We need a flange-mounted hinge for the folding motor arms of our small camera drone: two per drone plus spares, so 500,000 a year. Users fold the arms one-handed, without hunting for a button. The arm should snap home at both ends of a 170 degree swing (within 3 degrees) and sit there without rattling. Swinging it should take 1.5 to 3.5 N at the motor, 100 mm from the hinge. The motor's wires, a 3 mm bundle, have to get from the frame into the arm without being pinched or pulled.

The frame has a recess 18.7 mm across and 0.5 deep, with a flat 7.95 from its centre, and two tapped M1.6 holes opposite each other on a 15 mm circle, 45 degrees round from the flat. There's room for 22 mm across on the face, and we'll cut the opening behind to suit. The arm is held by two M1.6 screws coming in from opposite sides, in line across the hinge axis, 8.6 mm behind the frame's face. Its inner walls are 14.4 apart there, the screws reach 1 to 1.5 mm past them, and the hinge supplies the threads. We can bore the arm's root to fit whatever you put in it, up to 12.5 mm. Keep the whole thing under 19 mm long and 8 g.

Each motor lifts 3 N, and under that the arm may rock no more than 0.3 mm each way at the motor. It must survive someone pushing 10 N against either end of the swing, and a 15 N knock across it, both at the motor. Plan for 5,000 folds outdoors, with dust, the odd shower and -10 to 40 C. I want it made for under 3 dollars.

---

**What the arm does to the hinge**

All loads act 100 mm from the axis.

- Swinging by hand: 0.15 to 0.35 N m. I aim for the middle, 0.25.
- Push against an end of the swing: 1 N m about the axis.
- Motor lift: 0.3 N m of bending. A knock: 1.5 N m.
- Rock of 0.3 mm at 100 mm allows a tilt of only 0.003, so bearing spacing matters as much as strength.

**Snapping home without a latch**

1. *A face cam with an axial spring.* A friction hinge holds the arm anywhere but doesn't press it on a stop, so its clearances remain as rattle. A latch needs a button. A sprung follower sliding down a slope pulls the arm home and keeps pushing.

2. *Two lobes, with separate stops.* Two lobes repeat every 180°. The swing is 170°, so each stop catches the arm 5° before the valley's bottom and the spring still pushes. Play in the follower's drive uses about 1° of that. Three lobes would add a catch in mid-swing. Without stops, that 1° would be 1.7 mm of looseness each way at the motor.

3. *Wires through the middle.* Led round a barrel of the permitted 12.5 mm, the wires would need 6.25 × 2.97 rad = 18.5 mm of slack at every fold. A hollow shaft only twists them. Its bore is 3.5 mm at the narrowest, and spring and follower sit around it.

**Keeping the arm from rocking**

4. *Two short bearings at the ends.* With 0.03 mm of clearance, one plain bearing would have to be 10 mm long, in the spring's space. Instead the sleeve turns at its mouth on the cam's 10.38 mm rim and at its floor on the 5.49 mm shaft, with bearing centres 11.7 mm apart. The shaft has at least 0.01 mm of play; the rim starts with 0.02, because pressing in the shaft swells it by up to 0.015. With 0.02 at both, the loosest fits would rock 0.31 mm at the motor.

5. *The spring removes end play.* It pushes the sleeve against a washer held by the shaft's riveted tail. This pulls the shaft's head onto the flange, so the force closes inside the hinge.

6. *The shaft.* A 1.5 N m knock puts 1,500 / 11.7 = 128 N on the far bearing. At the cam's face, 11 mm away, the 5.49/3.5 mm tube sees 128 × 11 / 13.6 mm³ = 104 MPa, half the 205 MPa at which annealed 304 yields. The press fit's squeeze comes on top: even the lightest fit, 0.012 mm, puts some 330 MPa on the tube's bore, past that yield. Fit and shaft must be recalculated together. 304 is also ductile enough to rivet.

**Spring and slopes**

7. *Spring:* 1.2 mm stainless wire, 8.3 mm outside, three active coils. Its rate is 70,000 × 1.2⁴ / (8 × 7.1³ × 3) = 16.9 N/mm. From 10.2 mm free to 7.85 mm fitted it gives 40 N, and after another 1.05 mm of lift, 57 N. It is then 6.8 mm long, against 6.0 solid. Corrected for curvature, the stress is about 755 MPa, some 42% of the wire's strength.

8. *Slopes:* 1.3 mm in 26° is about 40° at a radius of 3.5 mm. Near the top, 50 N × 3.5 mm × tan(40° + 7° of friction) = 0.19 N m. Rubbing in the forks and at the washer brings the estimate to 0.22 N m.

**Where a push on the stop goes**

9. *Stops on the cam.* A long rib in the sleeve meets two stops on the cam. The push reaches the frame through five tapered keys under the cam, so shaft and rivet carry none of it. At a radius of 4.7 mm, 1 N m is 213 N on 0.81 mm² of contact, or about 260 MPa.

10. *A separate hard cam.* Casting lobes and stops into the flange would save a piece, but die-cast aluminium yields near 160 MPa. A 12.5 mm barrel would spread the load, but adds weight, and soft lobes would still wear. The cam is 420 stainless at 52 HRC, the follower 48 HRC, because unequal hardness resists galling.

11. *Ears on a hardened strip.* The push puts 1,000 / 14.4 = 69 N on each ear, 2.5 mm off the strip's mid-plane. This twists a strip 4 mm wide and 0.6 thick: 3 × 174 / (4 × 0.6²) = 360 MPa of shear. Annealed, it would stay twisted, so the bracket is hardened 420.

**Making half a million for under 3 dollars**

The cost aim rules out machining the lobes, ribs and keys. Shapes come from tools, and cutting is kept for fits, holes and threads.

- **Flange:** die-cast A380, drilled, painted with pocket and hub masked. It needs draft and no undercuts.
- **Cam, follower, sleeve:** metal injection moulded 420. They need even walls, and grinding stock on the bearings. The follower isn't ground.
- **Bracket:** blanked from strip, collars drawn, ears bent, tapped soft. The bend radius is 1.5 thicknesses. Moulding the ears with the sleeve would need slides for their cross holes.
- **Shaft:** headed from wire, drilled and turned, with steps that fall toward the tail.
- **Washer:** stamped from hard 301 strip and tumbled.
- **Spring:** coiled from spring-hard 304 wire, with closed, ground ends. No finished part is bought in.

**Closing the hinge against its own spring**

1. Set the bracket on the sleeve's boss. Braze and harden both in one vacuum heat, then grind both bearings in one holding and polish. Soldering finished parts would give a weaker seam, and brazing them would draw their hardness.
2. Press the cam's keys into the flange. One of six places is empty, so it fits one way.
3. Press the shaft through the flange into the cam until its head seats.
4. Put spring and follower into the sleeve. The forks reach 0.35 mm onto the shorter rib before the spring is squeezed. Grease lobes, bearings and washer face.
5. Press the pivot in at mid-swing, so that the long rib enters between the stops.
6. Add the washer and rivet the tail over it.
7. Cycle the hinge, then check torque, end positions and play.

**Check against the brief**

| Target | Verdict |
|---|---|
| 22 mm across, 19 long, 12.5 barrel | Met: 20, 17.0 and 11.2 mm |
| Frame and arm fixings | Met at the frame: spigot 18.6 across, 7.9 to its flat, 0.4 high; 15 mm circle. Two M1.6 threads, 8.6 behind the face; 14.4 over the ears leaves no clearance, so their tolerance must be set |
| 8 g | **Missed:** about 9 g (shaft 2.4, sleeve 2.0, flange 1.9, cam 1.1, spring 0.9, the rest 0.9). Question for the buyer: will 9.2 g do? An aluminium shaft would save 1.6 g, but wear in the hardened sleeve |
| 3 mm bundle of wires | Fits the 3.5 mm bore; twisting over 5,000 folds to be tested |
| 170° within 3° | Met if each stop is within 0.1 mm, or 1.2°: 2.4° for both. That tolerance isn't in the model yet |
| Snaps home at both ends | Met over about the last 20° before each stop; between the slopes only friction holds the arm |
| No rattle at the ends | Met in the swing: 5° − 1° of play − 1.2° of stop error = 2.8° of preload. Open across it, where lift beats the spring |
| 1.5 to 3.5 N by hand | **Missed between the slopes:** only about 0.5 N. Estimated at 2.2 N up each slope, and 2 to 3 N as friction varies; to be tested. Question for the buyer: may the middle stay light? The missing 0.1 N m, added as friction, would cancel the pull home of 40 N × 3.5 mm × tan(40° − 7°) = 0.09 N m |
| 0.3 mm rock under lift | Not shown yet. Before anything bends: 0.17 mm at mid-tolerance. At the loosest fits the shaft has 0.03 mm of play and the rim 0.042, less at least 0.004 of swelling: 100 × (0.03 + 0.042 − 0.004) / (2 × 12.5) = 0.27 mm, which leaves 0.03 for bending and the arm's fit on the sleeve. The shaft's bending takes 0.01; the rest is to be worked out, then tested |
| 10 N against a stop | Not shown: estimated to start yielding near 16 N, but the ears' bends and the keys must be calculated; to be tested |
| 15 N knock | Not shown: shaft at 104 MPa from bending, but the press fit already brings its bore to yield; to be recalculated, then tested with the arm's root bearing on the sleeve |
| 5,000 folds | To be tested; I expect the crests to run in by some hundredths |
| Outdoors, -10 to 40 C | Stainless steel, and aluminium that is bare where it meets the steel; corrosion there, grease drag and dust to be tested |
| 3 dollars | Not costed, which must be done before release; tool-made shapes and few ground faces serve it |

Weak spots to settle before release:

- Motor lift exceeds the 40 N × 3.3 mm = 0.13 N m at which the spring stops holding the sleeve flat, so the bearing clearance shows in flight. Holding it flat takes 300 / 3.3 = 91 N, and so gentler slopes. Question for the buyer: may this play show?
- The two screws are in line, so only friction stops the arm tipping about them, and a 15 N knock would bring the ears to yield and peel the braze. The arm's bore must fit the sleeve: the buyer has to agree that fit, and ears and braze be recalculated with it.
- The ear threads are only 0.9 mm long, 2.6 pitches; a safe tightening torque must be found.
- Nothing seals the hinge. A 0.2 mm gap around the sleeve's mouth and the grease only slow the dust. If grit gets in during the test, the mouth needs a seal.

Still open:

- The closely fitted journal holds up release until rock and grease drag have been measured with it.
- The buyer's answers on weight, the light mid-swing, play in flight and the arm's bore hold it up too, as they could change the shaft, the cam or the spring. The model that follows has none of these changes.

design.py (build123d, millimetres) builds the pieces and their assembly, and ends with product, the parts list, where each made piece names the folder of its shop programs. Its other words: bodies: what moves as one, the first standing still; joins: how the copies of a body hold; joints: a tree, each at 0 in the pose drawn; holds_by: the pair that keeps a setting, or hand, or load; stops: copies that meet at the end of a range; followers: pushed along until they touch; springs: their two ends; order: each copy with the way it comes from, and how far; show: about six seconds of the product at work; stands: false if it is held, hung or bolted down; mounted: what a wall, door or bench holds; set: formed after fitting; part_of: the larger machine; yearly: how many are made in a year; spec: the ratings, loads, sizes and flows of such a product; tolerances: datums, sizes and fits that matter, by piece.

FILE: design.py
"""Sprung cam hinge for a drone's folding motor arm. Each piece is built with the hinge's axis as its Z.

Flange, cam and shaft stand still. The sleeve carries the arm's bracket and turns on two journals 12 apart: its mouth on
the cam's rim, its floor on the shaft."""
from build123d import *


PLAY, RIM_PLAY, JOURNAL_PLAY = 0.1, 0.02, 0.01  # of moulded fits and the sleeve's bearings, taken off the inner piece
GAP, END_GAP = 0.2, 0.25  # between faces that pass each other, across and along the axis
LEAD_IN, LEAD_IN_W = 0.3, 0.15  # chamfers of the close fits
DRAFT, POCKET_DRAFT, KEY_DRAFT, BORE_DRAFT = 1, 2, 5, 0.3

# Flange
FLANGE_D, FLANGE_T, FLANGE_FLAT, FLAT_BLEND, FLANGE_EDGE = 20, 2.8, 8.6, 2, 0.25
HUB_D, HUB_H = 11.2, 0.8
SPIGOT_INSET, SPIGOT_H, SPIGOT_EDGE = 0.7, 0.4, 0.15
SCREWS, SCREW_HOLE_D, SCREW_PCD, SCREW_ANGLE = 2, 1.8, 15, 45  # ISO 273 medium clearance for the frame's M1.6 screws
EJECTOR_D, EJECTOR_DEPTH, EJECTOR_PCD, EJECTOR_ANGLES = 1.7, 0.1, 15.4, (-4, 74)
HUB_BORE, POCKET_D, POCKET_FLOOR = 7.7, 11.6, 1.5
KEYS, KEY_STEP, KEY_W, KEY_H, KEY_REACH, KEY_R = 5, 60, 1.7, 1, 4.9, 0.2  # the cam's keys, which fit one way
KEY_GRIP = 0.08  # each key is so much wider than its tapered slot, and wedges on both flanks

# Shaft and thrust washer
HEAD_D, HEAD_AF, HEAD_T, HEAD_EDGE = 10.4, 9, 1.2, 0.2
MOUTH_D, MOUTH_ANGLE, THROAT_D = 5.1, 90, 4
THROAT_L, DRILL_POINT, WIRE_BORE = 2.5, 118, 3.5
SEAT_BORE, SEAT_GRIP, BEARING_D, TAIL_D, HEAD_ROOT = 5.6, 0.02, 5.5, 4.5, 0.2
SEAT_D, SHAFT_D = SEAT_BORE + SEAT_GRIP, BEARING_D - JOURNAL_PLAY
WASHER_D, WASHER_T = 7, 0.4
RIVET_D, RIVET_H, RIVET_EDGE = 5.4, 0.3, 0.2

# Cam, stops, follower and spring
SWING = 170  # from open to folded
PEAKS, PEAK_H, PEAK_R = 2, 1.3, 1
PEAK_TIP, RAMP = 24, 26  # degrees of a peak's tip and of each flank
PRELOAD = (360 / PEAKS - SWING) / 2  # degrees from each stop to a valley's bottom; play takes 1 of them
CAM_T, CAM_HUB_D, TRACK_D = 1.3, 7.2, 8.1
CAM_HUB_H = HUB_H + POCKET_FLOOR - HEAD_ROOT - GAP  # it ends clear of the radius under the shaft's head
STOP_D, STOP_H, STOP_ANGLE, STOP_ROOT = 10, 1.5, 40, 0.3
FOLLOWER_H, FOLLOWER_BORE = 2.1, 5.8
FORK_W, FORK_H, FORK_R, FORK_ANGLE, FORK_PLAY = 4, 4.2, 0.2, 22, 0.2
SPRING_D, SPRING_WIRE, SPRING_COILS, SPRING_FREE = 8.3, 1.2, 3, 10.2

# Sleeve and bracket
SLEEVE_D, SLEEVE_REACH, SLEEVE_R = 11.2, 10.4, 1
SLEEVE_T, SLEEVE_BORE, RIM_BORE, FUNNEL_ANGLE = 0.6, 10.2, 10.4, 50
RIBS, RIB_ANGLE, RIB_ROOT = (-90, 90), 20, 0.15  # degrees to the long and the short rib, and across each
RIB_D, RIM_D = SPRING_D + 2 * GAP, RIM_BORE - RIM_PLAY
BOSS_D, BOSS_H, DOG_W, DOG_SPAN, DOG_R = 6.7, 0.7, 2, 8.2, 0.3  # the boss that keys the bracket
BRACKET_T, BRACKET_D, NECK_R = 0.6, 8.8, 0.5
EAR_SPAN, EAR_W, EAR_H, EAR_R = 14.4, 4, 4.7, 0.7
BEND_R = 1.5 * BRACKET_T  # the least that hardenable stainless strip bears
THREAD_D, THREAD_PITCH, THREAD_H = 1.6, 0.35, 2.8  # ISO 261 M1.6; the arm's thread-locked screws enter 1 to 1.5
COLLAR_D, COLLAR_R = 2.2, 0.15
COLLAR_H = 0.3  # all that the strip gives: 2.6 pitches of thread, which outlast the screw's shank

# Places along the axis, from the head's face, and the lengths between them
FLANGE_H = FLANGE_T + SPIGOT_H
FLANGE_AT = HEAD_T + HUB_H
CAM_AT = FLANGE_AT + POCKET_FLOOR
TRACK_AT = CAM_AT + CAM_T
REST_LIFT = PEAK_H * PRELOAD / RAMP
FOLLOWER_AT = TRACK_AT + REST_LIFT
SPRING_AT = FOLLOWER_AT + FOLLOWER_H
SLEEVE_AT = FLANGE_AT + FLANGE_H + SLEEVE_REACH
SLEEVE_L = SLEEVE_AT - CAM_AT - END_GAP
FLOOR_AT = SLEEVE_AT - SLEEVE_T
SPRING_L = FLOOR_AT - SPRING_AT
BRACKET_AT = SLEEVE_AT + BRACKET_T
SHOULDER_AT = SLEEVE_AT + BOSS_H
RIVET_AT = SHOULDER_AT + WASHER_T
AXIS_H = FLANGE_D / 2

STANDING = (Align.CENTER, Align.CENTER, Align.MIN)
EARS = [Plane((side * EAR_SPAN / 2, 0, THREAD_H), z_dir=(-side, 0, 0)) for side in (-1, 1)]


def double_d(d, across_flats):
    with BuildSketch() as outline:
        Circle(d / 2)
        Rectangle(2 * d, across_flats, mode=Mode.INTERSECT)
    return outline.sketch


def sector(d, angle, middle=0, bore=0):
    with BuildSketch() as outline:
        with BuildLine():
            arc = CenterArc((0, 0), d / 2, middle - angle / 2, angle)
            Polyline(arc @ 1, (0, 0), arc @ 0)
        make_face()
        if bore:
            Circle(bore / 2, mode=Mode.SUBTRACT)
    return outline.sketch


def corners(sketch):
    """The ends of a sketch's straight edges."""
    return ShapeList(dict.fromkeys(sketch.edges().filter_by(GeomType.LINE).vertices()))


def flange_outline(inset=0):
    with BuildSketch() as outline:
        Circle(FLANGE_D / 2 - inset)
        split(bisect_by=Plane.XZ.offset(inset - FLANGE_FLAT))
        fillet(corners(outline), FLAT_BLEND)
    return outline.sketch


def boss_outline(play=0):
    with BuildSketch() as outline:
        Circle((BOSS_D - play) / 2)
        add(double_d(DOG_SPAN - play, DOG_W - play))
        fillet(corners(outline), DOG_R)
    return outline.sketch


def ribbed_bore(ribs):
    """The inside of the sleeve, with a rib at each of these angles."""
    with BuildSketch() as outline:
        Circle(SLEEVE_BORE / 2)
        add([sector(SLEEVE_D, RIB_ANGLE, rib, RIB_D) for rib in ribs], mode=Mode.SUBTRACT)
        fillet(corners(outline).group_by(SortBy.DISTANCE)[-1], RIB_ROOT)
    return outline.sketch


def tapered(outline, depth, angle):
    """A plug that narrows downward from the XY plane."""
    with BuildPart() as plug:
        extrude(outline, -depth)
        draft(plug.faces().filter_by(Axis.Z, reverse=True), Plane.XY, -angle)
    return plug.part


def keys(width, reach, height):
    """The keys under the cam, or their slots in the flange."""
    with BuildPart() as star:
        with BuildSketch(mode=Mode.PRIVATE) as outline:
            RectangleRounded(KEY_W, width, KEY_R, align=(Align.MAX, Align.CENTER))
        key = tapered(outline.sketch, height, KEY_DRAFT)
        with PolarLocations(reach, KEYS, angular_range=KEYS * KEY_STEP):
            add(key)
    return star.part


def pocket():
    """The flange's seat for the cam, which also shrouds the sleeve's mouth."""
    slots = keys(KEY_W, KEY_REACH + GAP, KEY_H + PLAY)
    with BuildPart() as seat:
        floor = Plane.XY.offset(POCKET_FLOOR)
        with Locations(floor):
            Cylinder(POCKET_D / 2, FLANGE_H, align=STANDING)
            draft(seat.faces().filter_by(GeomType.CYLINDER), floor, -POCKET_DRAFT)
            fillet(seat.edges().sort_by(Axis.Z)[0], FLANGE_EDGE)
            add(slots, rotation=(0, 0, -PRELOAD))
    return seat.part


def peak():
    """A wedge with helical flanks, on a foot: a peak of the cam, a valley of the follower."""
    with BuildPart() as wedge:
        for z, angle in ((0, PEAK_TIP + 2 * RAMP), (PEAK_H, PEAK_TIP)):
            with BuildSketch(Plane.XY.offset(z)):
                add(sector(SLEEVE_BORE, angle))
                add(sector(BEARING_D, 180), mode=Mode.SUBTRACT)
        loft(ruled=True)
        extrude(sector(FLANGE_D, PEAK_TIP + 4 * RAMP), -CAM_T)
        flanks = wedge.faces().filter_by(GeomType.BSPLINE)
        fillet(flanks.edges().filter_by(GeomType.LINE).filter_by(Plane.XY), PEAK_R)
    return wedge.part


def make_flange():
    with BuildPart() as flange:
        back = Plane.XY.offset(FLANGE_T)
        extrude(flange_outline(), FLANGE_T)
        draft(flange.faces().filter_by(Axis.Z, reverse=True), back, -DRAFT)
        # Hub under the shaft's head, and spigot that centres it in the frame
        with BuildSketch():
            Circle(HUB_D / 2)
        extrude(amount=-HUB_H)
        fillet(flange.edges().filter_by(Plane.XY), FLANGE_EDGE)
        extrude(back * flange_outline(SPIGOT_INSET), SPIGOT_H)
        fillet(flange.edges(Select.LAST).filter_by(Plane.XY), SPIGOT_EDGE)
        add(pocket(), mode=Mode.SUBTRACT)
        Hole(HUB_BORE / 2)
        with PolarLocations(SCREW_PCD / 2, SCREWS, SCREW_ANGLE):
            Hole(SCREW_HOLE_D / 2)
        # Two pairs of sunk ejector pads
        with BuildSketch():
            for angle in EJECTOR_ANGLES:
                with PolarLocations(EJECTOR_PCD / 2, 2, angle):
                    Circle(EJECTOR_D / 2)
        extrude(amount=EJECTOR_DEPTH, mode=Mode.SUBTRACT)
    return flange.part


def make_shaft():
    with BuildPart() as shaft:
        with BuildSketch() as head:
            add(double_d(HEAD_D, HEAD_AF))
            fillet(corners(head), FLAT_BLEND)
        extrude(amount=HEAD_T)
        fillet(shaft.edges().filter_by(Plane.XY), HEAD_EDGE)
        # Seat that is pressed into the cam, its lead-in, and the journal
        Cylinder(SEAT_D / 2, TRACK_AT, align=STANDING)
        fillet(shaft.edges(Select.NEW), HEAD_ROOT)
        with Locations((0, 0, TRACK_AT)):
            Cone(SEAT_D / 2, SHAFT_D / 2, LEAD_IN, align=STANDING)
        Cylinder(SHAFT_D / 2, SHOULDER_AT, align=STANDING)
        # The round tail is rolled over the thrust washer, which lies on a full shoulder
        Cylinder(TAIL_D / 2, RIVET_AT, align=STANDING)
        with Locations((0, 0, RIVET_AT)):
            Cylinder(RIVET_D / 2, RIVET_H, align=STANDING)
        # Passage for the motor's wires
        with Locations(Plane.YX):
            CounterSinkHole(THROAT_D / 2, MOUTH_D / 2, THROAT_L, MOUTH_ANGLE)
        with Locations(Plane.YX.offset(-THROAT_L)):
            CounterSinkHole(WIRE_BORE / 2, THROAT_D / 2, counter_sink_angle=DRILL_POINT)
        fillet(shaft.edges().group_by(Axis.Z)[-1], RIVET_EDGE)
    return shaft.part


def make_thrust_washer():
    with BuildPart() as washer:
        Cylinder(WASHER_D / 2, WASHER_T, align=STANDING)
        Hole(TAIL_D / 2)
    return washer.part


def make_cam():
    with BuildPart() as cam:
        with Locations((0, 0, CAM_T)), PolarLocations(0, PEAKS):
            add(peak())
        Cylinder(TRACK_D / 2, CAM_T + 2 * PEAK_H, align=STANDING, mode=Mode.INTERSECT)
        # The rim is the journal of the sleeve's mouth, and shuts the grease in
        Cylinder(RIM_D / 2, CAM_T - LEAD_IN, align=STANDING)
        with Locations((0, 0, CAM_T - LEAD_IN)):
            Cone(RIM_D / 2, RIM_D / 2 - LEAD_IN_W, LEAD_IN, align=STANDING)
        # The sleeve's long rib swings between two stops
        with BuildSketch(Plane.XY.offset(CAM_T)):
            for side in (-1, 1):
                add(sector(STOP_D, STOP_ANGLE, 180 + side * (SWING + RIB_ANGLE + STOP_ANGLE) / 2, TRACK_D + 2 * GAP))
        extrude(amount=STOP_H)
        fillet(cam.edges(Select.LAST).filter_by(GeomType.LINE).group_by(Axis.Z)[0], STOP_ROOT)
        # Hub that lengthens the shaft's seat, and keys
        with BuildSketch():
            Circle(CAM_HUB_D / 2)
        extrude(amount=-CAM_HUB_H)
        chamfer(cam.edges().sort_by(Axis.Z)[0], LEAD_IN_W)
        add(keys(KEY_W + KEY_GRIP, KEY_REACH, KEY_H))
        Hole(SEAT_BORE / 2)
    return cam.part


def make_follower():
    with BuildPart() as follower:
        # Two forks pass over the stops, and are long enough to find the ribs before the spring is squeezed
        with BuildSketch(Plane.XY.offset(STOP_H)) as forks:
            add(double_d(SLEEVE_BORE - FORK_PLAY, FORK_W), rotation=RIBS[0])
            add([sector(SLEEVE_D, FORK_ANGLE, rib, RIB_D - FORK_PLAY) for rib in RIBS], mode=Mode.SUBTRACT)
            fillet(corners(forks).group_by(SortBy.DISTANCE)[-1], FORK_R)
        extrude(amount=FORK_H - STOP_H)
        with Locations((0, 0, FORK_H)):
            Hole(RIB_D / 2, FORK_H - FOLLOWER_H)
        chamfer(follower.edges().group_by(Axis.Z)[-1], LEAD_IN_W)
        Cylinder(TRACK_D / 2, FOLLOWER_H, align=STANDING)
        Hole(FOLLOWER_BORE / 2)
        with PolarLocations(0, PEAKS):
            add(peak(), mode=Mode.SUBTRACT)
    return follower.part


def make_spring():  # closed and ground ends
    with BuildPart() as spring:
        Cylinder(SPRING_D / 2, SPRING_L, align=STANDING)
        Hole(SPRING_D / 2 - SPRING_WIRE)
    return spring.part


def make_sleeve():
    with BuildPart() as sleeve:
        Cylinder(SLEEVE_D / 2, SLEEVE_L, align=STANDING)
        fillet(sleeve.edges().sort_by(Axis.Z)[0], SLEEVE_R)
        # Two ribs guide the follower; one goes on to the cam, between the stops
        track = Plane.XY.offset(SLEEVE_AT - TRACK_AT - END_GAP)
        for ribs, depth in ((RIBS, FLOOR_AT - TRACK_AT - END_GAP), (RIBS[:1], STOP_H)):
            add(track * tapered(ribbed_bore(ribs), depth, BORE_DRAFT), mode=Mode.SUBTRACT)
        # The boss ends in the thrust face; the two bearings
        extrude(boss_outline(PLAY), -BOSS_H)
        with Locations((0, 0, SLEEVE_L)):
            Hole(RIM_BORE / 2, CAM_T)
        with Locations((0, 0, SLEEVE_T)):
            CounterSinkHole(BEARING_D / 2, BEARING_D / 2 + LEAD_IN_W, counter_sink_angle=FUNNEL_ANGLE)
    return sleeve.part


def make_bracket():
    with BuildPart() as bracket:
        with BuildSketch(Plane.XZ) as section:
            Rectangle(EAR_SPAN, EAR_H, align=(Align.CENTER, Align.MIN))
            with Locations((0, BRACKET_T)):
                Rectangle(EAR_SPAN - 2 * BRACKET_T, EAR_H, align=(Align.CENTER, Align.MIN), mode=Mode.SUBTRACT)
            fillet(section.vertices().group_by(Axis.Y)[1], BEND_R)
            fillet(section.vertices().group_by(Axis.Y)[0], BEND_R + BRACKET_T)
        extrude(amount=EAR_W / 2, both=True)
        fillet(bracket.edges().filter_by(Axis.X).group_by(Axis.Z)[-1], EAR_R)
        Cylinder(BRACKET_D / 2, BRACKET_T, align=STANDING)
        fillet(bracket.edges().filter_by(Axis.Z).group_by(Axis.Z)[0], NECK_R)
        extrude(boss_outline(), BRACKET_T, mode=Mode.SUBTRACT)
        # Tapped collars, drawn inward
        with Locations(*EARS):
            Cylinder(COLLAR_D / 2, BRACKET_T + COLLAR_H, align=STANDING)
            fillet(bracket.edges(Select.NEW), COLLAR_R)
            Hole(THREAD_D / 2)
    return bracket.part


def key_flank(width, side):
    return Vector(KEY_REACH - 2 * KEY_R, side * width / 2, -PLAY)


def on_axis(x):
    return [x, 0, AXIS_H]


if __name__ == "__main__":
    axis = Location(on_axis(0)) * Plane.YZ.location
    assembly = Compound(children=[
        axis * Location((0, 0, FLANGE_AT)) * make_flange(),  # Flange-1
        axis * Location((0, 0, 0)) * make_shaft(),  # Shaft-1
        axis * Location((0, 0, CAM_AT), (0, 0, -PRELOAD)) * make_cam(),  # Cam-1
        axis * Location((0, 0, FOLLOWER_AT)) * make_follower(),  # Follower-1
        axis * Location((0, 0, SPRING_AT)) * make_spring(),  # Spring-1
        axis * Location((0, 0, SLEEVE_AT), (180, 0, 0)) * make_sleeve(),  # Sleeve-1
        axis * Location((0, 0, BRACKET_AT), (180, 0, 0)) * make_bracket(),  # Bracket-1
        axis * Location((0, 0, SHOULDER_AT)) * make_thrust_washer(),  # Thrust washer-1
    ])

product = {
    "name": "Drone folding-arm hinge",
    "yearly": 500000,
    "part_of": "camera drone",
    "stands": False,
    "mounted": ["Flange-1"],
    "pieces": {
        "Flange": {"folder": "flange", "material": "aluminium A380", "finish": "#969696 paint"},
        "Shaft": {"folder": "shaft", "material": "stainless steel 304", "finish": "stainless steel", "set": True},
        "Thrust washer": {"folder": "thrust_washer", "material": "stainless spring steel 301", "finish": "stainless steel"},
        "Cam": {"folder": "cam", "material": "stainless steel 420", "finish": "stainless steel"},
        "Follower": {"folder": "follower", "material": "stainless steel 420", "finish": "stainless steel"},
        "Spring": {"folder": "spring", "material": "stainless steel 304", "finish": "stainless steel"},
        "Sleeve": {"folder": "sleeve", "material": "stainless steel 420", "finish": "polished stainless steel"},
        "Bracket": {"folder": "bracket", "material": "stainless steel 420", "finish": "polished stainless steel"},
    },
    "bodies": {
        "frame": ["Flange-1", "Cam-1", "Shaft-1", "Thrust washer-1"],
        "arm": ["Sleeve-1", "Bracket-1", "Spring-1"],
        "follower": ["Follower-1"],
    },
    # The bracket is keyed on the sleeve's boss, and nickel-brazed in the vacuum heat that hardens both, before grinding
    "joins": [["Cam-1", "Flange-1", "press"], ["Shaft-1", "Cam-1", "press"], ["Shaft-1", "Thrust washer-1", "stake"],
              ["Bracket-1", "Sleeve-1", "braze"]],
    "joints": [
        {"name": "fold", "type": "hinge", "on": "frame", "moves": "arm", "at": on_axis(TRACK_AT), "axis": [1, 0, 0],
         "range": [0, SWING], "holds_by": ["Follower-1", "Cam-1"]},
        {"name": "lift", "type": "slide", "on": "arm", "moves": "follower", "at": on_axis(FOLLOWER_AT), "axis": [1, 0, 0],
         "range": [0, PEAK_H - REST_LIFT]},
    ],
    "stops": [{"joint": "fold", "at": end, "between": ["Sleeve-1", "Cam-1"]} for end in (0, SWING)],
    "followers": [{"joint": "lift", "between": ["Follower-1", "Cam-1"], "toward": -1}],
    "springs": [{"copy": "Spring-1", "from": ["follower", on_axis(SPRING_AT)], "to": ["arm", on_axis(FLOOR_AT)]}],
    # The greased pivot is pressed into the loaded sleeve, and the tail is riveted last
    "order": [{"group": "housing", "steps": [{"put": ["Sleeve-1"]}, {"put": ["Bracket-1"], "from": [1, 0, 0], "travel": 20}]},
              {"group": "pivot", "steps": [{"put": ["Flange-1"]},
                                           {"put": ["Cam-1"], "from": [1, 0, 0], "travel": 20},
                                           {"put": ["Shaft-1"], "from": [-1, 0, 0], "travel": 20}]},
              {"put": ["@housing"]},
              *[{"put": [copy], "from": [-1, 0, 0], "travel": 20} for copy in ("Spring-1", "Follower-1", "@pivot")],
              {"put": ["Thrust washer-1"], "from": [1, 0, 0], "travel": 20}],
    "spec": {
        "size": [RIVET_AT + RIVET_H, FLANGE_D, None], "grams": 8, "use": "drone, outdoor",
        "mates": [["Bracket-1", f"M{THREAD_D}"], ["Flange-1", f"PCD {SCREW_PCD}"]],
        "work": [{"drive": "fold", "by": "hand", "out": "lift", "travel": 1, "newtons": 50}],
        # A push of 10 N against a stop on an arm 100 long, and a knock that bends the hinge with 1.5 N m at the cam's seat
        "loads": [{"joint": "fold", "newton_metres": 1},
                  {"on": "Sleeve-1", "newtons": 120, "way": [0, 0, 1], "at": on_axis(SLEEVE_AT)}],
    },
    "tolerances": {
        "Flange": {"datums": [[HEAD_AF / 2, 0, -HUB_H], [0, HUB_BORE / 2, 0]],
                   "features": [{"at": list(key_flank(KEY_W, side).rotate(Axis.Z, -PRELOAD) + (0, 0, POCKET_FLOOR)), "place": 0.04}
                                for side in (-1, 1)]},
        "Shaft": {"datums": [[HEAD_AF / 2, 0, HEAD_T], [SEAT_D / 2, 0, CAM_AT]],
                  "features": [{"at": [SEAT_D / 2, 0, CAM_AT], "size": [0, 0.02]},
                               {"at": [SHAFT_D / 2, 0, SLEEVE_AT], "size": "h7", "ra": 0.8},
                               {"at": [SHAFT_D / 2 - GAP, 0, SHOULDER_AT], "place": 0.05}]},
        "Cam": {"datums": [[0, RIB_D / 2, 0], [SEAT_BORE / 2, 0, 0]],
                "features": [{"at": [SEAT_BORE / 2, 0, 0], "size": "H6"},
                             {"at": [RIM_D / 2, 0, CAM_T / 2], "size": "h6", "position": 0.02, "ra": 0.4},
                             *[{"at": list(key_flank(KEY_W + KEY_GRIP, side)), "place": 0.03} for side in (-1, 1)]]},
        "Sleeve": {"datums": [[RIM_BORE / 2, 0, SLEEVE_L - CAM_T / 2], [BEARING_D / 2, 0, 0]],
                   "features": [{"at": [RIM_BORE / 2, 0, SLEEVE_L - CAM_T / 2], "size": "H6", "ra": 0.4},
                                {"at": [BEARING_D / 2, 0, 0], "size": "H6", "position": 0.02, "ra": 0.4}]},
    },
    "show": [{"move": {"fold": SWING - RAMP}, "seconds": 2.2}, {"move": {"fold": SWING}, "seconds": 0.3},
             {"move": {"fold": SWING}, "seconds": 0.8},
             {"move": {"fold": RAMP}, "seconds": 2.2}, {"move": {"fold": 0}, "seconds": 0.3}],
}
